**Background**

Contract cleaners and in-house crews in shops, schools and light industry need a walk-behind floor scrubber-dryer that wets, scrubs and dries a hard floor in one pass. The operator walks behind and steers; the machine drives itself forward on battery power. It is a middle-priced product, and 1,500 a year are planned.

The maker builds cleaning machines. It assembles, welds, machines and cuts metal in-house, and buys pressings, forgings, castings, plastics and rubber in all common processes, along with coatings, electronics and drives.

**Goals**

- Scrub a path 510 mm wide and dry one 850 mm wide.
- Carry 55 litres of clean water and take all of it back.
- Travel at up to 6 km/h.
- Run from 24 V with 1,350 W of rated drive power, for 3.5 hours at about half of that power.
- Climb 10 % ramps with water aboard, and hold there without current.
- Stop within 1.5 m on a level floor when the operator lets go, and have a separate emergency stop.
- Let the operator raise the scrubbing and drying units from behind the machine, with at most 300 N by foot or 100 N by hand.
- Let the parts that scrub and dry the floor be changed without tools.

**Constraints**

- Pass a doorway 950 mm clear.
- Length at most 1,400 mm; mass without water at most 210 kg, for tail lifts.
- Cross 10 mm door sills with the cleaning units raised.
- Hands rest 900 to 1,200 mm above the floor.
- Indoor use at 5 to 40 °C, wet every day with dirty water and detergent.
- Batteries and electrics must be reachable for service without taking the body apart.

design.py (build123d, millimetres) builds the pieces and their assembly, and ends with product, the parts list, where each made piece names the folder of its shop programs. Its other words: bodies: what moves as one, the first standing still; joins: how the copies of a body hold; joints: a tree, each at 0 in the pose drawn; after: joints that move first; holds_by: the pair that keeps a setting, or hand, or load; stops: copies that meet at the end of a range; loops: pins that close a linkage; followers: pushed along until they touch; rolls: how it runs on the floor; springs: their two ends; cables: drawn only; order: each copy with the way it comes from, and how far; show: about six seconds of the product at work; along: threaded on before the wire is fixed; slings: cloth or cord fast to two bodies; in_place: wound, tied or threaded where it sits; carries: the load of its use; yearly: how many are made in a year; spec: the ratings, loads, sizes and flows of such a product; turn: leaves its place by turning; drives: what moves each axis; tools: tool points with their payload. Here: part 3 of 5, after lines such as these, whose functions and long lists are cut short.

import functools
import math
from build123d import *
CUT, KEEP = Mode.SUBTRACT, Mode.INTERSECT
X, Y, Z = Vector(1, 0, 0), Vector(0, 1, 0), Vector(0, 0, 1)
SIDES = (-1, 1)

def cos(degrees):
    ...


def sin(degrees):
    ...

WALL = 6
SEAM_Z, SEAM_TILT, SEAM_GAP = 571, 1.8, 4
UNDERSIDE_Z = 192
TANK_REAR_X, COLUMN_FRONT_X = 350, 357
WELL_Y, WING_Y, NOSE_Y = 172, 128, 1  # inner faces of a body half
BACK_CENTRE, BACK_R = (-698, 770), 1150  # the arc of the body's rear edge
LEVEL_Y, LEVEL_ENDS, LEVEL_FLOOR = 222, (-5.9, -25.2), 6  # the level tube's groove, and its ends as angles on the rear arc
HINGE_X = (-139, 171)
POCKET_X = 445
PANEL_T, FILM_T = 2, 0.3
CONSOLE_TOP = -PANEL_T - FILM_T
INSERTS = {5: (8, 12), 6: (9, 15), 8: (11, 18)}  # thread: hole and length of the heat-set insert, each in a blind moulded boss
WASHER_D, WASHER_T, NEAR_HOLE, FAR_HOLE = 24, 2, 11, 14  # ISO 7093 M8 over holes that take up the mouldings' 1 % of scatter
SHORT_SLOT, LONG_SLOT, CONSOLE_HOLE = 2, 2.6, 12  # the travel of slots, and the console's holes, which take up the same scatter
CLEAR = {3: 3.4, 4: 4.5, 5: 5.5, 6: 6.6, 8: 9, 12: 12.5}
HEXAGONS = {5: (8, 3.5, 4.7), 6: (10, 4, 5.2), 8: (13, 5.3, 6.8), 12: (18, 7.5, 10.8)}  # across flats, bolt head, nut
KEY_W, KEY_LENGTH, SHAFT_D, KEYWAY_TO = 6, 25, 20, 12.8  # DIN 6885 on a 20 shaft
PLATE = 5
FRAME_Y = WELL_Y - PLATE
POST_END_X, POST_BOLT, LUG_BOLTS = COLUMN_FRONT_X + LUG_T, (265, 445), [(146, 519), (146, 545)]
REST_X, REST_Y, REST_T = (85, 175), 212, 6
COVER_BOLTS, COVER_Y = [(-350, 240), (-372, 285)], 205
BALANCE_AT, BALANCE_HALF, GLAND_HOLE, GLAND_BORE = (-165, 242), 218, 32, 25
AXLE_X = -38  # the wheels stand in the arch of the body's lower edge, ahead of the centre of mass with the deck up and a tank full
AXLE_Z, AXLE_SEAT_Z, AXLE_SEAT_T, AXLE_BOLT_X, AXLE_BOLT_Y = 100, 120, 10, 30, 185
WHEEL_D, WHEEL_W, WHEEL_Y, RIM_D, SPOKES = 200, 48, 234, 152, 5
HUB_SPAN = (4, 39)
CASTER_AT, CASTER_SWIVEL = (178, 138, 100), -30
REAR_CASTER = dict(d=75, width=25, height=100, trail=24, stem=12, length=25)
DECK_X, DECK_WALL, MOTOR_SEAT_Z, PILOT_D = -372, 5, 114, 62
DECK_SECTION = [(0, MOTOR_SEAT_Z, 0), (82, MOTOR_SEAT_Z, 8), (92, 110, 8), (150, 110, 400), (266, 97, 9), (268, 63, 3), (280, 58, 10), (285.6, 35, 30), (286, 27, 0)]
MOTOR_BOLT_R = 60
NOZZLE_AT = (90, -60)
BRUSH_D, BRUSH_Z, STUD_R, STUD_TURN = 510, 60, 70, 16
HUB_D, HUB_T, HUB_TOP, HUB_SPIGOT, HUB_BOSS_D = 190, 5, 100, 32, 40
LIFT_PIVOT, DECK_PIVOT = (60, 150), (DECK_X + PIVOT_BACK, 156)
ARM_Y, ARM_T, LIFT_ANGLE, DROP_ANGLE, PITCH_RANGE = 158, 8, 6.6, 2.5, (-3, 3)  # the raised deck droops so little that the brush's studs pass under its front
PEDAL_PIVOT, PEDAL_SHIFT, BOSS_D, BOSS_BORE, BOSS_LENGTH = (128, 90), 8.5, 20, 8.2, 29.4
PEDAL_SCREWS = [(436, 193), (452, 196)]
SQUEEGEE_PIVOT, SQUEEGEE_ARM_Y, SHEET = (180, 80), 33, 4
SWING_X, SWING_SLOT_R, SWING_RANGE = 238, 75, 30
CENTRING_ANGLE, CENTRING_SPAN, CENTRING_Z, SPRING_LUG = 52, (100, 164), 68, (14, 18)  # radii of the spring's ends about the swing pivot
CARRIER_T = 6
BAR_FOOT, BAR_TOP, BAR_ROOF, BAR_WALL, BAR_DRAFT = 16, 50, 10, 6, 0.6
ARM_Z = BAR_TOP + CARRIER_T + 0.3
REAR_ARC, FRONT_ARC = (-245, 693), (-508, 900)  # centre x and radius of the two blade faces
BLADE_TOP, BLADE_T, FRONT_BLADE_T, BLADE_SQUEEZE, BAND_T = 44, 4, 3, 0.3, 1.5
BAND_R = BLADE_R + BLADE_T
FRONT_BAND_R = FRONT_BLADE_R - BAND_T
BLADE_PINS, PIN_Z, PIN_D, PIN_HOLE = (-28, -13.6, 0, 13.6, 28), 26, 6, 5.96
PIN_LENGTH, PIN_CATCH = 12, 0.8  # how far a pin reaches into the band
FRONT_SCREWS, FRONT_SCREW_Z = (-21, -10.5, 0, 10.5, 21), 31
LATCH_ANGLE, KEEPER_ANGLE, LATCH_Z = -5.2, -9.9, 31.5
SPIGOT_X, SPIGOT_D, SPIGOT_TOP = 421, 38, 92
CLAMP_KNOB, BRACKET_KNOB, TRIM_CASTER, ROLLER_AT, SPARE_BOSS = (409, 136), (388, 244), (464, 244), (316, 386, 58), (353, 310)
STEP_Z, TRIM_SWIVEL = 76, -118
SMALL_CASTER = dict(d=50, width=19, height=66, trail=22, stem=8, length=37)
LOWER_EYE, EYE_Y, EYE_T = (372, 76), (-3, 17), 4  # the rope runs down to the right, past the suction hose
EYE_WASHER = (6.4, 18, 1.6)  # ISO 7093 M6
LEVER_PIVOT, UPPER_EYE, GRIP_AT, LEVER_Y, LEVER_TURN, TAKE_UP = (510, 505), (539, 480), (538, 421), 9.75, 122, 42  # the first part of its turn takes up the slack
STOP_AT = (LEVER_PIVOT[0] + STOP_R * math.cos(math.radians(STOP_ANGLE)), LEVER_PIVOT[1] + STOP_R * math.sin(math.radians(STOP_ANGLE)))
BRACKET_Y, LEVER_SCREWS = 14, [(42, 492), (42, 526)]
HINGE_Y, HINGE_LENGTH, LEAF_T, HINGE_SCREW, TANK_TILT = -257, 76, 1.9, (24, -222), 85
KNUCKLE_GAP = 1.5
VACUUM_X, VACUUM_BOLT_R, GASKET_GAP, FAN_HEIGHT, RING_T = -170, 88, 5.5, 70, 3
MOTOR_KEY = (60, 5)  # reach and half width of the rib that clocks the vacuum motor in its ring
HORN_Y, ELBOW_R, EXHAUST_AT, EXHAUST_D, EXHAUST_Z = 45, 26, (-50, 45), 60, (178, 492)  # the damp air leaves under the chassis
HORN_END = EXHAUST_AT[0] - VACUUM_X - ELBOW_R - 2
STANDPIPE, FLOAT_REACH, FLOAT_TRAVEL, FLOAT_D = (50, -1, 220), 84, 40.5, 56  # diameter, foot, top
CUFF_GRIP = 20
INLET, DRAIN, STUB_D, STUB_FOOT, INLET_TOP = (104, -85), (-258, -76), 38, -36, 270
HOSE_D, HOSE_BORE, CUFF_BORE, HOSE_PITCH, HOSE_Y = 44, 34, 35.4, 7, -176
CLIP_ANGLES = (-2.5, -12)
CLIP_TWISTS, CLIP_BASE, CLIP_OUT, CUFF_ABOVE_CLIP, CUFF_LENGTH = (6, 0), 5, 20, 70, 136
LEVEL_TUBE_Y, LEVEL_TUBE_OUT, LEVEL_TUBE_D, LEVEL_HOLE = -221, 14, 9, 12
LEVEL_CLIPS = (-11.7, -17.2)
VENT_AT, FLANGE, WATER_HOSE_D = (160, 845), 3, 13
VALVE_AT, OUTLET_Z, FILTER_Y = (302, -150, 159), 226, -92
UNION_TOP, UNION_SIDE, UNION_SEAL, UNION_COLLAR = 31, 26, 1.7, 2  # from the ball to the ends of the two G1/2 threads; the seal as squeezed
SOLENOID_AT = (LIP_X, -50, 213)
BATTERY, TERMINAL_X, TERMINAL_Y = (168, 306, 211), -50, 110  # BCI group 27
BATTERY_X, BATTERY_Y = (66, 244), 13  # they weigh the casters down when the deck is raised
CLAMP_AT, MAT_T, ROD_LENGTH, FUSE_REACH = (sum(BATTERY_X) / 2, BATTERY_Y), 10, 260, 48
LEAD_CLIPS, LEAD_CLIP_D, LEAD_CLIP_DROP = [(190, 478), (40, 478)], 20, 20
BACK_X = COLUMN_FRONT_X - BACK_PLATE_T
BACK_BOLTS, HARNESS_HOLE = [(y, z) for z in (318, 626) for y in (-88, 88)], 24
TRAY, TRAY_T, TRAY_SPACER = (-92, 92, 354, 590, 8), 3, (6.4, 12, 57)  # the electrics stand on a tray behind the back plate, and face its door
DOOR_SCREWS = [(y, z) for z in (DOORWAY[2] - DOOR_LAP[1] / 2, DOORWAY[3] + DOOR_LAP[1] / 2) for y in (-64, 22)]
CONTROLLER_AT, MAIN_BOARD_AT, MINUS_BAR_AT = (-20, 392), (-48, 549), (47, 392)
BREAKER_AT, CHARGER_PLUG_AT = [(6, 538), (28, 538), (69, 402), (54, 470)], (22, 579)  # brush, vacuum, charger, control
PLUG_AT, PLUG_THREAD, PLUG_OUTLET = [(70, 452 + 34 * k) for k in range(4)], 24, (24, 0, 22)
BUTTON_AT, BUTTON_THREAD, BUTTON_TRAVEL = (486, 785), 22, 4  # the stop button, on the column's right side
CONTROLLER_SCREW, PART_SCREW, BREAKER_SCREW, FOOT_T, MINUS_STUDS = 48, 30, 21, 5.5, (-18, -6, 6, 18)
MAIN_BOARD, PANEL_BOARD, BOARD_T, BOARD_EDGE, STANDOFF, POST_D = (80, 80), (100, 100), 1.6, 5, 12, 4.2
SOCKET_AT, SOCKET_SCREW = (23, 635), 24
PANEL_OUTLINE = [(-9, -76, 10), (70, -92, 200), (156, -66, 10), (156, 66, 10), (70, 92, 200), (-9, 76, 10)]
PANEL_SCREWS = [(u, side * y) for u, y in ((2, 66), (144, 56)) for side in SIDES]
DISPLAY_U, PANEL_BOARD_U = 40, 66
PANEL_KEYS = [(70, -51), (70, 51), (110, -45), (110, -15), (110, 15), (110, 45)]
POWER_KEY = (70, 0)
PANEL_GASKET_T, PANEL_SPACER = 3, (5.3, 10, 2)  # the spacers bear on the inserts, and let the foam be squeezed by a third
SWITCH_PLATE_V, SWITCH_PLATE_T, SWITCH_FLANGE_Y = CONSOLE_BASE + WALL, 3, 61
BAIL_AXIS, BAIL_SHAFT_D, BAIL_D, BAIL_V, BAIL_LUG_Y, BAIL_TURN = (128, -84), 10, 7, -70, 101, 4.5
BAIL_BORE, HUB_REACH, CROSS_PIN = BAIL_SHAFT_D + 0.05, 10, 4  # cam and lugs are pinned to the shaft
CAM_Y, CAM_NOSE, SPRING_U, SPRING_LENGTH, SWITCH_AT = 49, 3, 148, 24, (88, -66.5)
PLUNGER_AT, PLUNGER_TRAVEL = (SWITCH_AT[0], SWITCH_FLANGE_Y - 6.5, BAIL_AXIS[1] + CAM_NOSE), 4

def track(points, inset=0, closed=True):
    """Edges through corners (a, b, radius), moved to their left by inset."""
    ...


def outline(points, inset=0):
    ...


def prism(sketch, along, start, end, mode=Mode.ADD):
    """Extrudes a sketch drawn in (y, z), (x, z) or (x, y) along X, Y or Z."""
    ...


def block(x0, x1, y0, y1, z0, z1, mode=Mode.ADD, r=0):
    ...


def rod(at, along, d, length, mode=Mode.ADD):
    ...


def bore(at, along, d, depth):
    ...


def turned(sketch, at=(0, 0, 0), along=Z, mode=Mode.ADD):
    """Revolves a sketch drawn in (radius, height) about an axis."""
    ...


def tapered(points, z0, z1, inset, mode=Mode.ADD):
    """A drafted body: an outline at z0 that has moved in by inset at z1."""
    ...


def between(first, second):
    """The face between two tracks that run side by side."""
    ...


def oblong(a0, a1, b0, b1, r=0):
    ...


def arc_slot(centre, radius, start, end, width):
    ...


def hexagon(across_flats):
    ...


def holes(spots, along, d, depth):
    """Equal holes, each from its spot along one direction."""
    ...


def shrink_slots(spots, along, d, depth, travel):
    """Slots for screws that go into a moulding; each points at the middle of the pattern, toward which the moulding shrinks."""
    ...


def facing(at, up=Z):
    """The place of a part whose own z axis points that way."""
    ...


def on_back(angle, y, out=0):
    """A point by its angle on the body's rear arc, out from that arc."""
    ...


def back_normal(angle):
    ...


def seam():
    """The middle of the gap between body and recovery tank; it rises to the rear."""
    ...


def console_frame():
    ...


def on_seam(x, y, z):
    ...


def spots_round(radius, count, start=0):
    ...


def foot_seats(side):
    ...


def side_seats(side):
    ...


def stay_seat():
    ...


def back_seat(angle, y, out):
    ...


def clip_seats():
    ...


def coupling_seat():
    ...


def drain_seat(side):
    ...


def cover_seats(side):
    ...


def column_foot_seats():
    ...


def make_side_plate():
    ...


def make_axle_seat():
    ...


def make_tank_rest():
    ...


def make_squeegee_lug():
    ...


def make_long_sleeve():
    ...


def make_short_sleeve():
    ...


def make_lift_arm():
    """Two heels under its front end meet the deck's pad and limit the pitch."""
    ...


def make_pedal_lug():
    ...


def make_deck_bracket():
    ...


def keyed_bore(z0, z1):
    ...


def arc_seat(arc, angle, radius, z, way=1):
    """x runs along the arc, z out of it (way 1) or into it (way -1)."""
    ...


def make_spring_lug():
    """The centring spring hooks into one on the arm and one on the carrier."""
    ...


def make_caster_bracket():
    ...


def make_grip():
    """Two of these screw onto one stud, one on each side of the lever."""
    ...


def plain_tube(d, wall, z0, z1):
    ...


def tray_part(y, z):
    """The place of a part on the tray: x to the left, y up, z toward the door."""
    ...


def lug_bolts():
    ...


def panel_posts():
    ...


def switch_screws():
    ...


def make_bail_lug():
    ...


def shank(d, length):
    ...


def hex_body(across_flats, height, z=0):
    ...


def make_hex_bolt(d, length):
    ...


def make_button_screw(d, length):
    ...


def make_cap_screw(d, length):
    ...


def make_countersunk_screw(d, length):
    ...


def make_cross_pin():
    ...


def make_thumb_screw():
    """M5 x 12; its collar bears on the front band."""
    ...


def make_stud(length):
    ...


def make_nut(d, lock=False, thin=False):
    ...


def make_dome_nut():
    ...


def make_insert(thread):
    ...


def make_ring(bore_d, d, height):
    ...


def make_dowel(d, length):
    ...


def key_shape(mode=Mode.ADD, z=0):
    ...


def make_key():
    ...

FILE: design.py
def make_grommet(hole, bore_d, wall=WALL):
    """z = 0 is the wall's outer face."""
    r = hole / 2
    with BuildPart() as part:
        turned([(bore_d / 2, -wall - 3), (r - 1, -wall - 3), (r + 1, -wall), (r, -wall), (r, 0), (r + 4, 0), (r + 4, FLANGE, 1.5), (bore_d / 2, FLANGE)])
    return part.part


def make_bumper():
    with BuildPart() as part:
        turned([(0, -WALL - 4), (3, -WALL - 4), (5.2, -WALL), (4.45, -WALL), (4.45, 0), (11, 0), (11, SEAM_GAP, 2), (0, SEAM_GAP)])
    return part.part


def star(d, z0, z1, hub):
    """Four arms, thinner toward their tips."""
    r = d / 2
    corners = [(x * cos(a) - y * sin(a), x * sin(a) + y * cos(a), radius) for a in range(0, 360, 90)
               for x, y, radius in ((r, -0.13 * r, 0.11 * r), (r, 0.13 * r, 0.11 * r), (0.26 * r, 0.26 * r, 0.22 * r))]
    turned([(0, 0), (hub / 2 - 1, 0), (hub / 2, z0), (hub / 2, z1, 1), (0, z1)])
    with BuildPart() as arms:
        prism(corners, Z, z0, z1)
        fillet(arms.faces().sort_by(Axis.Z)[-1].edges(), 1.5)
    add(arms.part)


def make_clamp_knob():
    with BuildPart() as part:
        star(76, 14, 29, 28)
        shank(8, 16)
        bore((0, 0, 26), Z, 14, 3)
    return part.part


def make_lock_knob():
    with BuildPart() as part:
        star(58, 11, 22, 22)
        bore((0, 0, 0), Z, 8, 22)
        bore((0, 0, 16), Z, 12, 6)
    return part.part


# ------------------------------------------------------------------ bought drives and wheels

def keyed_end(shoulder, end):
    """A shaft's end with its keyway and centre thread."""
    way = math.copysign(1, end - shoulder)
    r = SHAFT_D / 2
    turned([(0, shoulder), (r, shoulder), (r, end - way * 0.8), (r - 0.8, end), (0, end)])
    key_shape(CUT, (shoulder + end) / 2)
    bore((0, 0, end), -way * Z, 8, 22)

def make_transaxle():
    """About the axle's middle; the motor lies behind the axle, with its brake and the brake's release lever on its end."""
    end, pad = WHEEL_Y - 12, AXLE_SEAT_Z - AXLE_Z
    with BuildPart() as part:
        rod((0, -end, 0), Y, 40, 2 * end)
        with BuildPart() as gearbox:
            prism([(-40, -48, 40), (40, -72, 60), (122, -76, 44), (122, 10, 40), (34, 50, 60), (-40, 50, 40)], Y, -75, -25)
            fillet(gearbox.edges().filter_by(Axis.Y, reverse=True), 6)
        turned([(0, -25), (44, -25), (44, 90), (41, 90), (41, 105, 6), (34, 105), (34, 138, 3), (0, 138)], (76, 0, -28), Y)
        block(71, 81, 138, 141, -66, -22)
        for side in SIDES:
            turned([(0, 25), (32, 25), (20, 50), (0, 50)], (0, -50, 0), side * Y)
            block(-40, 40, side * AXLE_BOLT_Y - 13, side * AXLE_BOLT_Y + 13, pad - 10, pad, r=5)
            holes([(a * AXLE_BOLT_X, side * AXLE_BOLT_Y, pad) for a in SIDES], -Z, CLEAR[8], 10)
            bore((0, side * end, 0), -side * Y, 25.1, 60)
    return part.part


def make_half_shaft():
    """In the wheel's frame, whose z axis points outward."""
    with BuildPart() as part:
        rod((0, 0, -71.9), Z, 25, 71.9 + HUB_SPAN[0])
        keyed_end(HUB_SPAN[0], HUB_SPAN[1] - 0.5)
    return part.part


def make_wheel_hub():
    r, w = RIM_D / 2, WHEEL_W
    with BuildPart() as part:
        turned([(0, HUB_SPAN[0]), (25, HUB_SPAN[0]), (26, 18, 3), (r - 6, 18, 3), (r - 4, 1), (r, 1), (r, w - 1), (r - 4, w - 1), (r - 6, 23, 3), (28, 23, 3),
                (27, w - 3), (22, w - 3),
                (22, HUB_SPAN[1]), (0, HUB_SPAN[1])])
        with BuildPart(mode=Mode.PRIVATE) as spoke:
            tapered([(20, -7), (r - 3.5, -24), (r - 3.5, 24), (20, 7)], 20, w - 5, 2.5)
            rod((0, 0, 0), Z, RIM_D - 4, w, KEEP)
            bore((0, 0, 0), Z, 50, w)
        add([Rot(0, 0, k * 360 / SPOKES) * spoke.part for k in range(SPOKES)])
        keyed_bore(0, w)
        bore((0, 0, w - 8.5), Z, 45.2, 3)  # for the cap's bead
    return part.part


def make_tyre():
    r, w = WHEEL_D / 2, WHEEL_W
    with BuildPart() as part:
        turned([(RIM_D / 2, 0), (r - 1, 0, 4), (r, w / 2, 200), (r - 1, w, 4), (RIM_D / 2, w)])
        sipe = Solid.make_box(3, 1.8, 9, Plane((r - 1.5, -0.9, -4.5)))
        add([Rot(0, 0, 7.5 * k + 3.75 * (row % 2)) * Pos(Z=9 + 10 * row) * Rot(35 * (-1) ** row, 0, 0) * sipe for k in range(48) for row in range(4)], mode=CUT)
    return part.part


def make_hub_cap():
    w = WHEEL_W
    with BuildPart() as part:
        turned([(0, w + 0.5), (20, w + 0.5), (20, w - 8), (21.8, w - 8), (22.5, w - 6.2), (22.5, w - 5.6), (22, w - 5.6), (22, w - 3), (28, w - 3), (28, w + 1.5, 2),
                (14, w + 3, 60), (0, w + 3)])
    return part.part


def make_caster_stem(d, height, stem, length, **_):
    """Casters stand on z = 0, about their swivel axis, and trail toward +x."""
    with BuildPart() as part:
        turned([(0, height - 0.14 * d), (0.33 * d, height - 0.14 * d), (0.33 * d, height - 0.06 * d, 0.04 * d), (0, height - 0.06 * d)])
        hex_body(HEXAGONS[stem][0] + 4, 0.06 * d, height - 0.06 * d)
        turned([(0, height), (stem / 2, height), (stem / 2, height + length - 0.6), (stem / 2 - 0.6, height + length), (0, height + length)])
        rod((0, 0, height - 0.14 * d), -Z, stem - 0.2, 0.08 * d)
    return part.part


def make_caster_fork(d, width, height, trail, stem, **_):
    top, r, t, half = height - 0.14 * d - 0.2, 0.37 * d, d / 30, width / 2 + 0.4
    with BuildPart() as part:
        prism([(trail - 0.15 * d, 0.38 * d, 0.08 * d), (trail + 0.14 * d, 0.38 * d, 0.1 * d), (r * 0.6, top - 0.2 * d, 0.3 * d), (r * 0.5, top - 1), (-r * 0.6, top - 1),
               (-r * 0.6, top - 0.22 * d, 0.2 * d)],
              Y, -r, r)
        legs = [(-half - t, 0), (half + t, 0), (half + t, 0.62 * d, 8), (r * 0.78, top - 0.15 * d, 8), (r * 0.78, top), (-r * 0.78, top), (-r * 0.78, top - 0.15 * d, 8),
                (-half - t, 0.62 * d, 8)]
        prism(legs, X, -d, d, KEEP)
        prism(outline(legs, t), X, -d, d, CUT)
        turned([(stem / 2, d + 2), (r, d + 2), (r, top, 0.04 * d), (stem / 2, top)])
        rod((trail, -half - t, d / 2), Y, 0.12 * d, 2 * (half + t))
        for side in SIDES:
            turned([(0, 0), (0.1 * d, 0), (0.1 * d, 0.05 * d, 0.04 * d), (0, 0.05 * d)], (trail, side * (half + t), d / 2), side * Y)
    return part.part


def make_caster_hub(d, width, **_):
    r, half = 0.33 * d, width / 2
    with BuildPart() as part:
        turned(oblong(0.06 * d + 0.05, r, -half, half))
        for side in SIDES:
            turned(oblong(0.14 * d, r - 0.04 * d, *sorted((side * half, side * (half - 0.06 * d)))), mode=CUT)
        if d < REAR_CASTER["d"]:
            add([Rot(0, 0, turn) * Solid.make_box(0.17 * d, 1.4, width - 1, Plane((0.13 * d, -0.7, 0.5 - half))) for turn in range(0, 360, 30)])
    return part.part


def make_caster_tyre(d, width, **_):
    half = width / 2
    with BuildPart() as part:
        turned([(0.33 * d, -half), (d / 2, -half, 0.4 * width), (d / 2, half, 0.4 * width), (0.33 * d, half)])
    return part.part


def make_roller_core():
    with BuildPart() as part:
        turned([(5.1, 0), (26, 0), (26, 24), (24, 24), (23, 22.5), (10, 22.5), (9, 24), (5.1, 24)])
    return part.part


def make_roller_tyre():
    with BuildPart() as part:
        turned([(26, 0), (35.5, 0, 5), (36.3, 12, 60), (35.5, 24, 5), (26, 24)])
    return part.part


def make_gearmotor():
    """Stands on its flange."""
    with BuildPart() as part:
        turned([(12.55, -4), (PILOT_D / 2 - 0.05, -4), (PILOT_D / 2 - 0.05, 0), (75, 0), (75, 12), (70, 12), (70, 56), (75, 56), (75, 68, 4), (54, 68), (54, 250),
                (52, 250), (52, 286, 10), (0, 286), (0, 40), (12.55, 40)])
        for x, y in spots_round(68, 8, 22.5):
            rod((x, y, 12), Z, 13, 44)
        for side in SIDES:
            rod((0, 0, 266), side * X, 20, 56)
        holes([(x, y, 0) for x, y in spots_round(MOTOR_BOLT_R, 4, 45)], Z, 8, 20)
    return part.part


def make_brush_shaft():
    with BuildPart() as part:
        rod((0, 0, HUB_TOP), Z, 25, MOTOR_SEAT_Z + 39.9 - HUB_TOP)
        keyed_end(HUB_TOP, BRUSH_Z + 0.5)
    return part.part


def bristles(inner, foot, top, height, count):
    """A ring of tufts that flares toward the floor."""
    def rim(r, z):
        return Wire.make_polygon([((r - 2.5 * (k % 2)) * cos(k * 180 / count), (r - 2.5 * (k % 2)) * sin(k * 180 / count), z) for k in range(2 * count)])
    add(Solid.make_loft([rim(foot, 0), rim(top, height)], ruled=True))
    bore((0, 0, 0), Z, 2 * inner, height)


def make_brush():
    with BuildPart() as part:
        bristles(125, BRUSH_D / 2, 238, 36, 72)
        turned([(40, 36), (242, 36), (242, 50, 5), (124, 56), (124, 48), (99, 48), (99, BRUSH_Z), (40, BRUSH_Z)])
        holes([(x, y, 36) for x, y in spots_round(112, 12)], Z, 12, 12)
        for x, y in spots_round(STUD_R, 3):
            turned([(0, 0), (5, 0), (5, HUB_T + 0.3), (9, HUB_T + 0.3), (9, HUB_T + 4, 1), (0, HUB_T + 4)], (x, y, BRUSH_Z))
    return part.part


def make_skirt():
    """A bristle strip whose channel clips onto the deck's rim."""
    r, z = DECK_SECTION[-1][:2]
    with BuildPart() as part:
        bristles(r - 7, r + 4, r + 1, z - 3, 200)
        turned([(r - 8, z - 3), (r + 1, z - 3), (r + 1, z + 2), (r, z + 2), (r, z), (r - DECK_WALL + 1.1, z), (r - DECK_WALL + 0.9, z + 6), (r - 8, z + 6)])
    return part.part


def make_vacuum_motor():
    """Hangs from its inlet face; all its working air leaves by the horn."""
    h = FAN_HEIGHT
    with BuildPart() as part:
        rod((0, HORN_Y, -h / 2), X, STUB_D, HORN_END)
        bore((0, 0, 8 - h), Z, 140, h - 13)
        turned([(20, 0), (20, -5), (70, -5), (70, 8 - h), (5.05, 8 - h), (5.05, -h - 8), (26, -h - 8), (26, -h - 72), (5.05, -h - 72), (5.05, -h - 80), (40, -h - 80),
                (40, -h - 96), (45, -h - 96),
                (45, -h), (72.5, -h, 3), (72.5, 0, 3)])
        bore((0, HORN_Y, -h / 2), X, STUB_D - 6, HORN_END)
        block(-MOTOR_KEY[0], -44, -MOTOR_KEY[1], MOTOR_KEY[1], -h - 6, -h)
        for side in SIDES:
            block(-7, 7, *sorted((side * 40, side * 50)), -h - 66, -h - 50)
    return part.part


def make_fan_guard():
    """The motor's end cap, over its cooling fan; its slots are 4 wide, and lie 8 from the blades."""
    mouth = -FAN_HEIGHT - 96
    with BuildPart() as part:
        turned([(0, mouth - 6), (47, mouth - 6, 2), (47, mouth + 10), (45, mouth + 10), (45, mouth), (40, mouth), (40, mouth - 4), (0, mouth - 4)])
        for radius in range(12, 40, 6):
            for turn in range(0, 360, 90):
                gap = math.degrees(3.5 / radius)
                prism(arc_slot((0, 0), radius, turn + gap, turn + 90 - gap, 4), Z, mouth - 6, mouth - 4, CUT)
    return part.part


def make_vacuum_rotor():
    h = FAN_HEIGHT
    with BuildPart() as part:
        turned([(0, -h - 93), (9, -h - 93), (9, -h - 83), (5, -h - 83), (5, -h - 71.9), (14, -h - 71.9), (14, -h - 54), (25, -h - 54), (25, -h - 8.1), (5, -h - 8.1),
                (5, -12), (0, -12)])
        add([Rot(0, 0, turn) * Pos(Z=-h - 88) * Rot(30, 0, 0) * Solid.make_box(30, 12, 1.2, Plane((7, -6, -0.6))) for turn in range(0, 360, 60)])
    return part.part


def make_impeller():
    """Two stages on one hub."""
    with BuildPart() as part:
        rod((0, 0, -52), Z, 16, 40)
        for z in (-26, -52):
            rod((0, 0, z), Z, 132, 1.5)
            add([Rot(0, 0, turn) * Solid.make_box(42, 1, 10, Plane((18, 10, z + 1))) for turn in range(0, 360, 45)])
        bore((0, 0, -52), Z, 10, 40)
    return part.part


# ------------------------------------------------------------------ bought fittings

def hinge_leaf(level):
    """About the pin. A heel on the tank's leaf (1) meets a lug on the body's leaf (-1) when the tank is open."""
    half, step, reach = HINGE_LENGTH / 2, HINGE_LENGTH / 5, HINGE_SCREW[1] - HINGE_Y
    inner, outer = level * (SEAM_GAP / 2 - LEAF_T), level * SEAM_GAP / 2
    z0, z1 = sorted((inner, outer))
    with BuildPart() as part:
        block(-half, half, 5.4, reach + 14, z0, z1)
        for k in range(level > 0, 5, 2):
            x0, x1 = -half + k * step + KNUCKLE_GAP / 2 * (k > 0), -half + (k + 1) * step - KNUCKLE_GAP / 2 * (k < 4)
            rod((x0, 0, 0), X, 10, x1 - x0)
            block(x0, x1, 0, 6, z0, z1)
            if level > 0:
                prism([(0, 0), *((-r * cos(a), r * sin(a)) for r, a in ((4.5, 30), (7, 10), (7, TANK_TILT - 90)))], X, x0, x1)
            else:
                block(x0, x1, 0, 2, -7, 0)
        if level < 0:
            block(-half, half, 0, 2, -7.5, -5.3)
        bore((-half, 0, 0), X, 5.2 if level > 0 else 5.05, HINGE_LENGTH)
        for side in SIDES:
            turned([(0, 0), (5.6, 0), (5.6 - LEAF_T, LEAF_T), (0, LEAF_T)], (side * HINGE_SCREW[0], reach, inner), level * Z, CUT)
    return part.part


def make_hinge_pin():
    half = HINGE_LENGTH / 2
    with BuildPart() as part:
        turned([(0, -half), (2, -half), (2.525, 0.6 - half), (2.525, half), (4, half), (4, half + 2.5, 1.5), (0, half + 2.5)], along=X)
    return part.part


def make_latch():
    """Base, lever and draw hook of a toggle latch, shut."""
    reach = math.radians(LATCH_ANGLE - KEEPER_ANGLE) * BAND_R
    with BuildPart() as part:
        block(-14, 14, -11, 11, 0, 1.5, r=2)
        for side in SIDES:
            prism([(-13, 1), (10, 1), (2, 12, 3), (-13, 12, 3)], Y, *sorted((side * 9.5, side * 11)))
            prism([(-12, 5, 2), (24, 7), (24, 13), (-12, 14, 2)], Y, *sorted((side * 7.5, side * 9.6)))
            block(23, 34, *sorted((side * 7.5, side * 9)), 8.5, 11.5)
        for x in (-8, 8):
            rod((x, -13, 9), Y, 5, 26)
        rod((-29, 0, 8.5), X, 4.6, 55)
        hook = [(-24, 0, 2), (7.7 - reach, 17, 4.5), (7.7 - reach, -17, 4.5)]
        prism(outline(hook, -1.7) - outline(hook, 1.7), Z, 6.8, 10.2)
    return part.part


def make_latch_grip():
    with BuildPart() as part:
        prism([(24, -10), (50, -10, 6), (50, 10, 6), (24, 10)], Z, 6.5, 13.5)
        prism([(24, -6), (45, -6, 3), (45, 6, 3), (24, 6)], Z, 6, 14, CUT)
        for side in SIDES:
            block(24, 34, *sorted((side * 7.5, side * 9)), 8.7, 11.3, CUT)
    return part.part


def make_keeper():
    with BuildPart() as part:
        block(-8, 6, -13, 13, 0, 1.5, r=4)
        prism([(2, 1.5), (6, 1.5), (12.5, 3), (12.5, 13, 1), (10.5, 13), (10.5, 5), (2, 3.4)], Y, -6, 6)
        for side in SIDES:
            turned([(0, 1.5), (2.6, 1.5), (2.6, 3, 1.2), (0, 3)], (-2.5, side * 8.5, 0))
    return part.part


def make_lift_cable():
    """Wire rope with a swaged eye at each end, from the upper eye down along z."""
    ends = [Vector(), Vector(0, EYE_Y[1] - EYE_Y[0], math.dist(UPPER_EYE, LOWER_EYE))]
    down = ends[1].normalized()
    with BuildPart() as part:
        rod(down * 6, down, 2.5, ends[1].length - 12)
        for at, along in zip(ends, (down, -down)):
            rod(at - Y * EYE_T / 2, Y, 14, EYE_T)
            rod(at + along * 5, along, 3.8, 24)
            bore(at - Y * EYE_T, Y, 6.2, 2 * EYE_T)
    return part.part


def corrugated(path, start, end):
    """A hose along a path; start and end list its cuffs as (distance from that end, diameter)."""
    length = path.length
    first, last = start[-1][0], length - end[-1][0]
    count = 2 * round((last - first) / HOSE_PITCH)
    ribs = [(first + (last - first) * k / count, HOSE_D - 5 * (k % 2)) for k in range(1, count)]
    outside = start + ribs + [(length - s, d) for s, d in end[::-1]]
    socket = 34
    inside = ([(0, CUFF_BORE), (socket, CUFF_BORE)] + [(s, HOSE_BORE) for s, _ in outside[::2] if socket + 3 < s < length - socket - 3]
              + [(length - socket, CUFF_BORE), (length, CUFF_BORE)])
    def tube(sections):
        side, rings = Y, []
        for s, d in sections:
            ahead = path % (s / length)
            side = (side - ahead * side.dot(ahead)).normalized()
            rings.append(Wire.make_circle(d / 2, Plane(path @ (s / length), x_dir=side, z_dir=ahead)))
        return rings, [Face.make_surface_from_curves(a.edge(), b.edge()) for a, b in zip(rings, rings[1:])]
    (outer, skin), (inner, lining) = tube(outside), tube(inside)
    with BuildPart() as part:
        add(Solid(Shell(skin + lining + [Face(outer[k], [inner[k]]) for k in (0, -1)])).fix(), clean=False)
    return part.part


def hose_path(start, points, end):
    """Through free points between two straight cuffs; start and end are (mouth, way into the hose, length)."""
    first, last = (Vector(mouth) + Vector(heading) * length for mouth, heading, length in (start, end))
    return Wire([Edge.make_line(start[0], first), Edge.make_spline([first, *points, last], tangents=[start[1], -end[1]], scale=False), Edge.make_line(last, end[0])])


def tank_port(port):
    return on_seam(*port, SEAM_GAP / 2 - 6), -Plane(seam()).z_dir, 40


def coupling():
    """The clip's middle, where the two lengths of suction hose meet."""
    return (coupling_seat() * Pos(Z=CLIP_BASE + HOSE_D / 2)).position


PLAIN_CUFF = [(0, HOSE_D), (34, HOSE_D)]
CLAMPED_CUFF = [(0, HOSE_D), (12, HOSE_D), (12.5, HOSE_D + 2), (21.5, HOSE_D + 2), (22, HOSE_D), (34, HOSE_D)]
SUCTION_HOSE_RUN = [(418, -14, 150), (416, -62, 192), (418, -100, 218), (416, -138, 250), (392, -148, 286), (366, -148, 324), (354, -148, 364), (351, -147, 402),
                    (336, -129, 440), (310, -82, 453), (272, -40, 455), (220, -42, 455), (184, -88, 453), (152, -131, 452)]
TANK_HOSE_BOW = [(18, -137, 452), (-3, -100, 452), (0, -42, 453), (36, 6, 455), (84, 2, 457), (104, -38, 464), (105, -75, 490)]
DRAIN_HOSE_RUN = [(445, -164, 456), (420, -150, 430), (390, -148, 437), (372, -147, 462), (350, -146, 481), (315, -143, 494), (250, -142, 502), (170, -142, 504),
                  (80, -141, 504), (10, -118, 504), (-36, -84, 498), (-82, -82, 472), (-130, -82, 455), (-190, -81, 452), (-238, -79, 470)]


def make_suction_hose():
    """Its bow over the batteries is the slack for the squeegee's swing."""
    cuff = [(0, 48), (26, 48), (27, 50), (58, 50), (59, HOSE_D)]
    with BuildPart() as part:
        add(corrugated(hose_path(((SPIGOT_X, 0, 58), Z, 60), SUCTION_HOSE_RUN, (coupling(), X, 34)), cuff, PLAIN_CUFF), clean=False)
    return part.part


def make_tank_hose():
    """Its bow over the batteries is the slack for tilting the tank."""
    with BuildPart() as part:
        add(corrugated(hose_path((coupling(), -X, 34), TANK_HOSE_BOW, tank_port(INLET)), CLAMPED_CUFF, CLAMPED_CUFF), clean=False)
    return part.part


def cuff_top():
    return clip_seats()[0] * Pos(0, CUFF_ABOVE_CLIP, CLIP_BASE + HOSE_D / 2) * Rot(-90, 0, 0)


def make_drain_hose():
    top, out = Plane(cuff_top()), CLIP_OUT + CLIP_BASE + HOSE_D / 2
    points = [on_back(CLIP_ANGLES[1] + turn, HOSE_Y, out) for turn in (2.5, 1, 0, -1.2)] + DRAIN_HOSE_RUN
    cuff = [(0, 50), (6, 50), (7, 47), (30, 47), (32, HOSE_D), (CUFF_LENGTH - 30, HOSE_D), (CUFF_LENGTH - 27, 50), (CUFF_LENGTH, 50), (CUFF_LENGTH + 1, HOSE_D)]
    with BuildPart() as part:
        add(corrugated(hose_path((top.origin, -top.z_dir, CUFF_LENGTH + 2), points, tank_port(DRAIN)), cuff, CLAMPED_CUFF), clean=False)
    return part.part


def make_drain_plug():
    """The drain hose's cap, on its strap."""
    with BuildPart() as part:
        turned([(0, -12), (CUFF_BORE / 2 + 0.9, -12), (CUFF_BORE / 2 + 0.9, 0), (27, 0), (27, 3, 1), (25, 4), (25, 7), (26, 8), (26, 33), (27.5, 34), (27.5, 38, 1.5),
                (0, 38)])
        add(Rot(0, 0, -115) * extrude(Plane.XZ * between(*(track([(24, 2), (33, 8, 8), (34, 38, 7), (20, 41)], t, closed=False) for t in (0, 1.6))), amount=4.5,
                                      both=True, mode=Mode.PRIVATE))
    return part.part


def make_hose_clip():
    r, centre = HOSE_D / 2, CLIP_BASE + HOSE_D / 2
    with BuildPart() as part:
        rod((0, -11, centre), Y, HOSE_D + 6, 22)
        prism([(-18, 0), (14, 0), (14, 12), (-34, 20), (-34, 4, 2)], Y, -11, 11)
        for side in SIDES:
            prism(oblong(*sorted((side * 6, side * 9.5)), centre + r - 2, centre + r + 9, 1), Y, -11, 11)
        bore((0, -12, centre), Y, HOSE_D, 24)
        block(-6, 6, -12, 12, centre, 80, CUT)
        turned([(0, 0), (2.75, 0), (2.75, CLIP_BASE - 3.15), (5.6, CLIP_BASE - 0.3), (5.6, 12), (0, 12)], mode=CUT)
    return part.part


def make_level_elbow():
    """Its barb points along +y."""
    rise = LEVEL_TUBE_OUT - LEVEL_FLOOR + 1
    with BuildPart() as part:
        turned([(0, -WALL - 8), (3.4, -WALL - 8), (4.6, -WALL - 3), (4, -WALL - 3), (4, FLANGE), (0, FLANGE)])
        block(-5.5, 5.5, -6, 8, FLANGE, rise + 5.5, r=2)
        rod((0, 8, rise), Y, 6.4, 10)
        bore((0, 0, rise + 2), -Z, 4.4, 30)
        bore((0, -1, rise), Y, 4, 30)
    return part.part


def make_level_clip():
    """It is hot-air welded into the groove; the tube runs along its y axis."""
    rise = LEVEL_TUBE_OUT - LEVEL_FLOOR
    with BuildPart() as part:
        block(-14, 2, -9, 9, 0, 1.5)
        rod((0, -1.5, rise), Y, LEVEL_TUBE_D + 2.4, 3)
        block(-2, 2, -1.5, 1.5, 0, rise)
        bore((0, -2, rise), Y, LEVEL_TUBE_D, 4)
        block(-3, 3, -2, 2, rise, 2 * rise, CUT)
    return part.part


def make_level_tube():
    trim = math.degrees(8.2 / (BACK_R + LEVEL_TUBE_OUT))
    start, end = LEVEL_ENDS[0] - trim, LEVEL_ENDS[1] + trim
    ring = Face(Wire.make_circle(LEVEL_TUBE_D / 2), [Wire.make_circle(3)])
    with BuildPart() as part:
        section = Plane(on_back(start, LEVEL_TUBE_Y, LEVEL_TUBE_OUT), z_dir=back_normal(start).cross(Y)) * ring
        revolve(section, Axis(on_back(0, 0, -BACK_R), Y), start - end)
    return part.part


def make_neck(hole):
    """A threaded neck that is spin-welded into a tank's wall."""
    r = hole / 2
    with BuildPart() as part:
        turned([(r - 3, -WALL), (r, -WALL), (r, 0), (r + 6, 0), (r + 6, 3), (r + 3, 3), (r + 3, 20), (r - 3, 20)])
    return part.part


def make_neck_cap(hole, seal_room=0):
    r = hole / 2 + 3
    with BuildPart() as part:
        turned([(r, 4), (r + 6, 4), (r + 5, 26, 3), (0, 26), (0, 20 + seal_room), (r, 20 + seal_room)])
        for x, y in spots_round(r + 5, 12):
            rod((x, y, 4), Z, 6, 18)
    return part.part


def make_outlet_boss():
    """It is spin-welded into the tank's wall."""
    r = GLAND_HOLE / 2
    with BuildPart() as part:
        turned([(10.5, -14), (r, -14), (r, 0), (r + 4, 0), (r + 4, FLANGE), (10.5, FLANGE)])  # G1/2
    return part.part


def make_outlet_elbow():
    """About the valve's ball; G1/2 at both ends."""
    rise, wall = OUTLET_Z - VALVE_AT[2], WELL_Y + VALVE_AT[1]
    with BuildPart() as part:
        turned([(0, UNION_TOP), (10.5, UNION_TOP), (10.5, UNION_TOP + 12), (11.5, UNION_TOP + 12), (11.5, rise + 13, 5), (0, rise + 13)])
        rod((0, 0, rise), -Y, 21, wall + 12)
        bore((0, 0, 0), Z, 12, rise + 5)
        bore((0, 3, rise), -Y, 11, wall + 16)
    return part.part


def make_union_nut():
    """G1/2, captive behind a collar, on which z = 0 bears; it is tightened without turning the valve or the strainer."""
    with BuildPart() as part:
        hex_body(25, 14, -2.5)
        bore((0, 0, 0), Z, 21, 12)
        bore((0, 0, 0), -Z, 15, 3)
    return part.part


def union_tail(collar, along, length):
    rod(collar, along, 18.4, UNION_COLLAR)
    rod(collar, -along, 14.8, length)


def make_valve():
    """An angle ball valve, about its ball: in from the elbow above, out toward the strainer."""
    with BuildPart() as part:
        turned([(0, -17), (7, -17), (7, -13), (14, -12, 3), (14, 14, 3), (10, 20), (0, 20)])
        union_tail(Z * (UNION_TOP - UNION_SEAL - UNION_COLLAR), Z, 10)
        rod((0, -19, 0), Y, 25, 34)
        prism(hexagon(25), Y, -24, -17)
        rod((0, 15, 0), Y, 21, UNION_SIDE - 15)  # G1/2
        bore((0, 0, 0), Z, 10, UNION_TOP)
        bore((0, 0, 0), Y, 10, UNION_SIDE)
        add(Solid.make_sphere(10.05), mode=CUT)
        bore((0, 0, 0), -Z, 8.1, 18)
    return part.part


def make_valve_handle():
    with BuildPart() as part:
        add(Solid.make_sphere(10))
        rod((0, 0, -5), -Z, 8, 14)
        turned([(0, -33), (8, -33, 2), (9, -17.2), (0, -17.2)])
        prism([(-24, -34, 3), (24, -34, 3), (24, -21, 3), (8, -24), (-8, -24), (-24, -21, 3)], X, -3.5, 3.5)
        bore((0, 0, -4), Z, 10, 16)
        bore((0, 0, 0), Y, 9.6, 12)
    return part.part


def make_filter():
    """Along x, with its union toward the valve."""
    inlet = VALVE_AT[1] + UNION_SIDE + UNION_SEAL - FILTER_Y
    with BuildPart() as part:
        turned([(0, -40), (5, -40), (5, -24), (17, -22, 3), (20, 18), (20, 27), (0, 27)], along=X)
        union_tail(Y * (inlet + UNION_COLLAR), -Y, -inlet - UNION_COLLAR)
        turned([(0, 27), (19, 27), (19, 44, 2), (15, 46), (15, 56, 2), (0, 56)], along=X)
        bore((0, inlet, 0), Y, 10, -inlet)
        bore((-40, 0, 0), X, 7.5, 46)
        bore((56, 0, 0), -X, 16, 14)
    return part.part


def make_filter_ring():
    with BuildPart() as part:
        turned([(20, 18), (24, 18, 1), (24, 30, 1), (19, 30), (19, 27), (20, 27)], along=X)
        for y, z in spots_round(24, 10):
            rod((19, y, z), X, 4, 10)
    return part.part


def make_solenoid_valve():
    """On its foot; the water runs along x."""
    with BuildPart() as part:
        block(-28, 28, -10, 10, 0, FOOT_T, r=3)
        block(-14, 14, 0, 28, 0, 26, r=3)
        rod((0, 28, 14), Y, 26, 30)
        rod((-32, 16, 16), X, 10, 64)
        bore((-32, 16, 16), X, 6, 64)
        holes([(side * 22, 0, 0) for side in SIDES], Z, CLEAR[4], FOOT_T)
    return part.part


def make_nozzle():
    with BuildPart() as part:
        hex_body(17, 6)
        turned([(0, -12), (6, -12), (6, 0), (5, 0), (5, 24), (0, 24)])
        bore((0, 0, -12), Z, 6, 36)
    return part.part


def make_float_cage():
    """A return bend that sits on the standpipe, with the ball's seat and cage under its mouth."""
    r, reach = STANDPIPE[0] / 2, FLOAT_REACH
    with BuildPart() as part:
        revolve(Face(Wire.make_circle(r + 3), [Wire.make_circle(r - 3)]), Axis((reach / 2, 0, 0), Y), 180)
        turned(oblong(r - 3, r, -CUFF_GRIP, 0))
        turned([(r - 3, 0), (r - 3, -6), (30, -6), (30, -92), (0, -92), (0, -95), (33, -95), (33, 0)], (reach, 0, 0))
        add([Pos(reach, 0, -86) * Rot(0, 0, turn) * Solid.make_box(10, 12, 72, Plane((26, -6, 0))) for turn in range(0, 360, 45)], mode=CUT)
    return part.part


def make_float_cuff():
    return plain_tube(STANDPIPE[0] + 7, 5, -2 * CUFF_GRIP, 0)


def make_float():
    with BuildPart() as part:
        add(Solid.make_sphere(FLOAT_D / 2))
    return part.part


def make_rubber_elbow(leg=0):
    """It pushes onto a 38 pipe from +z, and turns toward +x."""
    r = STUB_D / 2
    with BuildPart() as part:
        revolve(Face(Wire.make_circle(r + 3), [Wire.make_circle(r - 3)]), Axis((ELBOW_R, 0, 0), Y), 90)
        turned(oblong(CUFF_BORE / 2, r + 3, -CUFF_GRIP, 0))
        if leg:
            turned(oblong(r - 3, r + 3, 0, leg), (ELBOW_R, 0, ELBOW_R), X)
    return part.part


# ------------------------------------------------------------------ bought electrics

def make_battery():
    a, b, h = BATTERY[0] / 2, BATTERY[1] / 2, BATTERY[2]
    with BuildPart() as part:
        block(-a + 2, a - 2, -b + 2, b - 2, 0, h - 28, r=8)
        block(-a, a, -b, b, h - 28, h, r=8)
        for side in SIDES:
            block(-a - 1, -20, side * TERMINAL_Y - 24, side * TERMINAL_Y + 24, h - 10, h, CUT)
            rod((TERMINAL_X, side * TERMINAL_Y, h - 10), Z, 20, 10)
            bore((TERMINAL_X, side * TERMINAL_Y, h), -Z, 8, 14)
    return part.part


def make_cable_shoe():
    with BuildPart() as part:
        block(-8, 16, -8, 8, 0, 2, r=4)
        rod((14, 0, 4.5), X, 9, 12)
        bore((0, 0, 0), Z, 8.4, 2)
    return part.part


def make_terminal_fuse():
    """A bar on the battery's post, with the fuse and the lead's lug under a cap at its other end."""
    with BuildPart() as part:
        block(-8, FUSE_REACH, -8, 8, 0, 2, r=4)
        block(FUSE_REACH - 13, FUSE_REACH + 13, -13, 13, 0, 44, r=4)
        bore((0, 0, 0), Z, 8.4, 2)
    return part.part


def make_terminal_boot():
    """It grips the bolt's head, and covers the lug."""
    with BuildPart() as part:
        turned([(0, 0.2), (13.5, 0.2), (13.5, 13, 4), (0, 13)])
        block(0, 32, -10, 10, 0.2, 11.5, r=2)
        block(-8.4, 33, -8.4, 8.4, 0, 2.2, CUT, r=4)
        block(12, 33, -4.8, 4.8, 0, 9.4, CUT)
        bore((0, 0, 0), Z, 13.6, 8)
    return part.part


def footed(length, width, screw):
    """A foot that is screwed down at both ends of its y axis."""
    block(-width / 2, width / 2, -length / 2, length / 2, 0, FOOT_T, r=3)
    holes([(0, side * screw, 0) for side in SIDES], Z, CLEAR[4], FOOT_T)


def make_controller():
    with BuildPart() as part:
        footed(110, 76, CONTROLLER_SCREW)
        block(-36, 36, -40, 40, FOOT_T, 34, r=5)
        for y in (-30, -10, 10, 30):
            rod((-24, y, 34), Z, 9, 8)
        block(16, 28, -20, 20, 34, 42)
    return part.part


def make_contactor():
    with BuildPart() as part:
        footed(72, 30, PART_SCREW)
        turned([(0, FOOT_T), (21, FOOT_T), (21, 46, 4), (0, 46)])
        for side in SIDES:
            rod((0, side * 11, 46), Z, 8, 10)
            rod((side * 12, 0, 46), Z, 4, 6)
    return part.part


def make_minus_bar():
    with BuildPart() as part:
        footed(72, 20, PART_SCREW)
        block(-9, 9, -25, 25, FOOT_T, 18, r=2)
        for y in MINUS_STUDS:
            rod((0, y, 18), Z, 6, 14)
    return part.part


def make_panel_socket(code):
    """z = 0 is the plate's wet side; the two keys on its nose take only its own plug."""
    r = PLUG_THREAD / 2
    with BuildPart() as part:
        turned([(0, -24), (10, -24), (10, -14), (r, -14), (r, 0), (15.5, 0), (15.5, 3), (10, 3), (10, 15, 1), (0, 15)])
        add([Rot(0, 0, turn) * Solid.make_box(2.5, 3, 11, Plane((9, -1.5, 3))) for turn in (0, code)])
    return part.part


def make_angle_plug(code):
    with BuildPart() as part:
        turned([(0, 3), (14, 3), (14, 33, 4), (0, 33)])
        rod((0, *PLUG_OUTLET[1:]), X, 18, PLUG_OUTLET[0])
        bore((0, 0, 3), Z, 20, 12.5)
        add([Rot(0, 0, turn) * Solid.make_box(2.7, 3.4, 12, Plane((9, -1.7, 3))) for turn in (0, code)], mode=CUT)
    return part.part


def make_charger_plug():
    """A two-pole socket on its foot, with the plug of the charging socket's leads in it."""
    with BuildPart() as part:
        footed(54, 20, BREAKER_SCREW)
        block(-8, 8, -14, 14, FOOT_T, 22, r=2)
        block(-6, 6, -12, 12, 22, 38, r=2)
    return part.part


def make_stop_button():
    """z = 0 is the wall's outer face."""
    r = BUTTON_THREAD / 2
    with BuildPart() as part:
        turned([(0, -40), (r - 1, -40), (r - 1, -16), (r, -16), (r, 0), (15, 0), (15, 8, 2), (7.05, 8), (7.05, -8 - BUTTON_TRAVEL), (0, -8 - BUTTON_TRAVEL)])
    return part.part


def make_stop_head():
    with BuildPart() as part:
        turned([(0, -8), (7, -8), (7, 13), (20, 13, 1), (20, 21, 4), (10, 24, 40), (0, 24)])
    return part.part


def make_breaker():
    with BuildPart() as part:
        footed(54, 20, BREAKER_SCREW)
        block(-10, 10, -16, 16, FOOT_T, 20, r=2)
        for side in SIDES:
            rod((0, side * 7, 20), Z, 5, 10)
    return part.part


def make_lead_clip():
    """About its screw; the loop hangs along x."""
    r = LEAD_CLIP_D / 2
    with BuildPart() as part:
        rod((LEAD_CLIP_DROP, -6, r + 1.5), Y, LEAD_CLIP_D + 3, 12)
        block(-7, LEAD_CLIP_DROP, -6, 6, 0, 3)
        bore((LEAD_CLIP_DROP, -6, r + 1.5), Y, LEAD_CLIP_D, 12)
        bore((0, 0, 0), Z, CLEAR[5], 3)
    return part.part


def make_charging_socket():
    with BuildPart() as part:
        block(-22, 22, -32, 32, 0, 3, r=4)
        holes([(0, side * SOCKET_SCREW, 0) for side in SIDES], Z, CLEAR[5], 3)
        rod((0, 0, -22), Z, HARNESS_HOLE - 0.4, 29)
        holes([(x, y, 7) for x, y in spots_round(5, 3)], -Z, 3, 12)
    return part.part


def make_socket_cap():
    with BuildPart() as part:
        turned([(11.4, 3), (14, 3), (14, 10, 2), (0, 10), (0, 7.5), (11.4, 7.5)])
    return part.part


def make_keypad():
    """A membrane keypad with embossed keys and a window."""
    with BuildPart() as part:
        prism(PANEL_OUTLINE, Z, 0, FILM_T)
        for u, y in PANEL_KEYS:
            block(u - 9, u + 9, y - 9, y + 9, FILM_T, 1, r=3)
        rod((*POWER_KEY, FILM_T), Z, 18, 1 - FILM_T)
        block(DISPLAY_U - 12, DISPLAY_U + 12, -22, 22, 0, 1, CUT, r=1)
        shrink_slots([(u, y, 0) for u, y in PANEL_SCREWS], Z, CLEAR[5], 1, LONG_SLOT)
    return part.part


def make_window():
    with BuildPart() as part:
        block(DISPLAY_U - 12, DISPLAY_U + 12, -22, 22, 0, FILM_T, r=1)
    return part.part


def make_switch():
    u, v = SWITCH_AT
    with BuildPart() as part:
        prism(oblong(u - 14, u + 14, v - 8, v + 8, 1.5), Y, SWITCH_FLANGE_Y - 10, SWITCH_FLANGE_Y)
        holes([(a, SWITCH_FLANGE_Y, b) for a, b in switch_screws()], -Y, 3.1, 10)
        bore(PLUNGER_AT, Z, 4.1, 15)
    return part.part


def make_switch_plunger():
    with BuildPart() as part:
        turned([(0, 0), (2, 0, 1.2), (2, 10.5), (0, 10.5)])
    return part.part


# ------------------------------------------------------------------ places

def out(seat, distance):
    return seat * Pos(Z=distance)


def behind(seat, distance=0):
    """The far side of a plate, for a nut."""
    return out(seat, -distance) * Rot(180, 0, 0)


def pair(x, y, z, way=1):
    """Seats left and right that face outward, or inward."""
    return [facing((x, side * y, z), way * side * Y) for side in SIDES]


def upright(x, y, z):
    return [Pos(x, side * y, z) for side in SIDES]

# Each pivot: the face that its sleeve bears on, and that plate's thickness.
LONG_PIVOTS = ([(seat, PLATE) for seat in pair(LIFT_PIVOT[0], FRAME_Y, LIFT_PIVOT[1], -1) + pair(DECK_PIVOT[0], ARM_Y - 1, DECK_PIVOT[1])]
               + [(seat, SHEET) for seat in pair(SQUEEGEE_PIVOT[0], SQUEEGEE_ARM_Y, SQUEEGEE_PIVOT[1])])
SHORT_PIVOTS = [(Pos(SWING_X + r, 0, BAR_TOP + CARRIER_T), CARRIER_T) for r in (0, SWING_SLOT_R)] + [(facing((LEVER_PIVOT[0], BRACKET_Y, LEVER_PIVOT[1]), -Y), SHEET)]
WHEELS = pair(AXLE_X, WHEEL_Y, AXLE_Z)
DECK = Pos(DECK_X, 0, 0)
SHAFT_ENDS = [out(wheel, HUB_SPAN[1]) for wheel in WHEELS] + [DECK * facing((0, 0, BRUSH_Z), -Z)]
KEYS = [out(wheel, (sum(HUB_SPAN) - 0.5) / 2) for wheel in WHEELS] + [out(DECK, (HUB_TOP + BRUSH_Z + 0.5) / 2)]
CASTERS = [place * Rot(0, 0, CASTER_SWIVEL) for place in upright(*CASTER_AT[:2], 0)]
TRIM_CASTERS = [place * Rot(0, 0, TRIM_SWIVEL) for place in upright(*TRIM_CASTER, 0)]
CASTER_WHEELS = [place * facing((REAR_CASTER["trail"], 0, REAR_CASTER["d"] / 2), Y) for place in CASTERS]
TRIM_WHEELS = [place * facing((SMALL_CASTER["trail"], 0, SMALL_CASTER["d"] / 2), Y) for place in TRIM_CASTERS]
BODY_WASHERS = [out(seat, REST_T) for side in SIDES for seat in foot_seats(side)] + [out(seat, PLATE) for side in SIDES for seat in side_seats(side)]
PLATE_WASHERS = [facing((BACK_X, y, z), -X) for y, z in BACK_BOLTS + lug_bolts()]
STAY_EYES = [Plane((POST_BOLT[0], FRAME_Y - WASHER_T, POST_BOLT[1]), x_dir=-X, z_dir=-Y).location, stay_seat()]
BODY_BOLTS = [out(seat, WASHER_T) for seat in BODY_WASHERS[:-1]] + [out(STAY_EYES[0], 2)] + [out(seat, PLATE) for seat in column_foot_seats()]
COVER_SEATS = cover_seats(-1) + cover_seats(1)
CLIPS = clip_seats() + [coupling_seat()]
HINGES = [seam() * Pos(x, HINGE_Y, 0) for x in HINGE_X]
VACUUM = seam() * Pos(VACUUM_X, 0, SEAM_GAP / 2 - GASKET_GAP)
FLOAT_CAGE = seam() * Pos(VACUUM_X, 0, STANDPIPE[2] + CUFF_GRIP)
INLET_ELBOW = seam() * Pos(*INLET, INLET_TOP)
EXHAUST_ELBOW = VACUUM * Plane((HORN_END, HORN_Y, -FAN_HEIGHT / 2), x_dir=-Z, z_dir=X).location
FLOAT_Z = FLOAT_D / 2 - 92
BATTERIES = [Pos(x, BATTERY_Y, UNDERSIDE_Z + MAT_T) * Rot(0, 0, turn) for x, turn in zip(BATTERY_X, (180, 0))]
BATTERY_TOP = UNDERSIDE_Z + MAT_T + BATTERY[2]
TERMINALS = [battery * Pos(TERMINAL_X, y * TERMINAL_Y, BATTERY[2]) * Rot(0, 0, turn) for battery, y, turn in zip(BATTERIES * 2, (1, -1, -1, 1), (180, 180, 135, 0))]
PLUGS = [Plane((BACK_X, y, z), x_dir=Y if k else -Y, z_dir=-X).location for k, (y, z) in enumerate(PLUG_AT)]
LYING = Rot(0, 0, -90)
BREAKERS = [tray_part(*at) for at in BREAKER_AT]
CONTROLLER, CHARGER_PLUG, MINUS_BAR = tray_part(*CONTROLLER_AT) * LYING, tray_part(*CHARGER_PLUG_AT) * LYING, tray_part(*MINUS_BAR_AT)
HATCH_FACE = Plane.YZ.offset(COLUMN_FRONT_X).location
DOOR_SEATS = [facing((BACK_X, y, z), -X) for y, z in DOOR_SCREWS]
CHARGING_SOCKET = Plane((POCKET_X, *SOCKET_AT), x_dir=Y, z_dir=X).location
MAIN_BOARD_PLACE = out(tray_part(*MAIN_BOARD_AT), STANDOFF - TRAY_T)
PANEL = console_frame() * Pos(Z=CONSOLE_TOP + PANEL_SPACER[2])
PANEL_POSTS = [PANEL * facing((u, y, PANEL_T), -Z) for u, y in panel_posts()]
PANEL_BOARD_PLACE = PANEL * Pos(PANEL_BOARD_U, 0, PANEL_T - STANDOFF - BOARD_T)
BAIL = console_frame() * Pos(BAIL_AXIS[0], 0, BAIL_AXIS[1])
BAIL_LUGS = [BAIL * Pos(Y=side * (BAIL_LUG_Y + ARM_T / 2)) for side in SIDES]
CROSS_PINS = [lug * facing((HUB_REACH, 0, 0), X) for lug in BAIL_LUGS] + [BAIL * Pos(0, CAM_Y + ARM_T / 2, HUB_REACH)]
SPRING = console_frame() * Pos(SPRING_U, CAM_Y + ARM_T / 2, SWITCH_PLATE_V + SWITCH_PLATE_T)
BLOCK_Y = EYE_Y[1] + EYE_T / 2 + 0.3 + HEXAGONS[6][2] + EYE_WASHER[2]
LUG_Y, BLOCK = BLOCK_Y + (PLATE - SHEET) / 2, Pos(LOWER_EYE[0], BLOCK_Y, LOWER_EYE[1])
EYES = [facing((x, y, z), -Y) for (x, z), y in ((UPPER_EYE, LEVER_Y), (LOWER_EYE, BLOCK_Y - EYE_WASHER[2]))]
EYE_BOLTS = [facing((x, y - EYE_T / 2 - 0.3, z), -Y) for (x, z), y in zip((UPPER_EYE, LOWER_EYE), EYE_Y)]
ROD_WAY = Vector(LOWER_EYE[0] - UPPER_EYE[0], 0, LOWER_EYE[1] - UPPER_EYE[1]).normalized()
GRIPS = [facing((GRIP_AT[0], LEVER_Y + SHEET * (side > 0), GRIP_AT[1]), side * Y) for side in SIDES]
DRAINS = [drain_seat(side) for side in SIDES]
LEVEL_CLIP_SEATS = [back_seat(angle, LEVEL_TUBE_Y, LEVEL_FLOOR) for angle in LEVEL_CLIPS]
CENTRING = Pos(SWING_X, 0, 0) * Rot(0, 0, CENTRING_ANGLE)
SPRING_LUGS = [CENTRING * Pos(CENTRING_SPAN[0], 0, ARM_Z + SHEET) * Rot(0, 0, 180), CENTRING * Pos(CENTRING_SPAN[1], 0, BAR_TOP + CARRIER_T)]
STOP = facing((STOP_AT[0], BRACKET_Y, STOP_AT[1]), -Y)
PEDAL_SEATS = [facing((x, PEDAL_PIVOT[1] - ARM_T / 2, z), -Y) for x, z in PEDAL_SCREWS]
NOZZLE = DECK * Pos(*NOZZLE_AT, DECK_SECTION[3][1])
SOLENOID = Plane(SOLENOID_AT, x_dir=-Y, z_dir=-X).location
FILTER = Pos(VALVE_AT[0], FILTER_Y, VALVE_AT[2])
UNIONS = [Pos(*VALVE_AT) * place for place in (Pos(Z=UNION_TOP - UNION_SEAL - UNION_COLLAR), facing(Y * (UNION_SIDE + UNION_SEAL + UNION_COLLAR), -Y))]
LATCH, KEEPER = (arc_seat(REAR_ARC, angle, BAND_R + BAND_T, LATCH_Z) for angle in (LATCH_ANGLE, KEEPER_ANGLE))
FRONT_SEATS = [arc_seat(FRONT_ARC, angle, FRONT_BAND_R, FRONT_SCREW_Z, -1) for angle in FRONT_SCREWS]
PIN_SEATS = [arc_seat(REAR_ARC, angle, BAND_R + PIN_CATCH - PIN_LENGTH, PIN_Z) for angle in BLADE_PINS]
HERE = Location()


if __name__ == "__main__":
    side_plate, axle_seat, tank_rest, squeegee_lug = make_side_plate(), make_axle_seat(), make_tank_rest(), make_squeegee_lug()
    lift_arm, pedal_lug, long_sleeve, short_sleeve = make_lift_arm(), make_pedal_lug(), make_long_sleeve(), make_short_sleeve()
    deck_bracket, caster_bracket, grip, bail_lug = make_deck_bracket(), make_caster_bracket(), make_grip(), make_bail_lug()
    m8x12, m8x20, m8x25, m8x30, m8x50 = (make_hex_bolt(8, length) for length in (12, 20, 25, 30, 50))
    m6x30, m6x50, m6x65, m6x90 = (make_hex_bolt(6, length) for length in (30, 50, 65, 90))
    m4x10, m5x12, m5x20, m6x16, m6x25 = (make_button_screw(*size) for size in ((4, 10), (5, 12), (5, 20), (6, 16), (6, 25)))
    m3x6, m3x16, countersunk, cross_pin = make_cap_screw(3, 6), make_cap_screw(3, 16), make_countersunk_screw(5, 12), make_cross_pin()
    thumb_screw = make_thumb_screw()
    washer, lock5, spring_lug, breaker, lead_clip = make_ring(8.4, WASHER_D, WASHER_T), make_nut(5, True), make_spring_lug(), make_breaker(), make_lead_clip()
    vacuum_spacer, level_seal = make_ring(6.4, 12, GASKET_GAP + FAN_HEIGHT), make_grommet(LEVEL_HOLE, 7)
    nut6, nut8, lock6, lock8, lock12, dome_nut = make_nut(6), make_nut(8), make_nut(6, True), make_nut(8, True), make_nut(12, True), make_dome_nut()
    insert5, insert6, insert8 = (make_insert(thread) for thread in INSERTS)
    stud40, stud55, key, end_washer, pin = make_stud(40), make_stud(55), make_key(), make_ring(8.4, 30, 3), make_dowel(PIN_D, PIN_LENGTH)
    spacer, standoff, gland, bumper = make_ring(6.4, 12, COVER_Y - WELL_Y), make_ring(3, POST_D, STANDOFF), make_grommet(GLAND_HOLE, GLAND_BORE - 1.5), make_bumper()
    half_shaft, wheel_hub, tyre, hub_cap = make_half_shaft(), make_wheel_hub(), make_tyre(), make_hub_cap()
    caster_parts = (make_caster_stem, make_caster_fork, make_caster_hub, make_caster_tyre)
    stem, fork, caster_hub, caster_tyre = (make(**REAR_CASTER) for make in caster_parts)
    trim_stem, trim_fork, trim_hub, trim_tyre = (make(**SMALL_CASTER) for make in caster_parts)
    roller_sleeve, roller_core, roller_tyre, clamp_knob, lock_knob = make_ring(8.2, 10, 24.4), make_roller_core(), make_roller_tyre(), make_clamp_knob(), make_lock_knob()
    body_leaf, tank_leaf, hinge_pin, hose_clip, level_elbow = hinge_leaf(-1), hinge_leaf(1), make_hinge_pin(), make_hose_clip(), make_level_elbow()
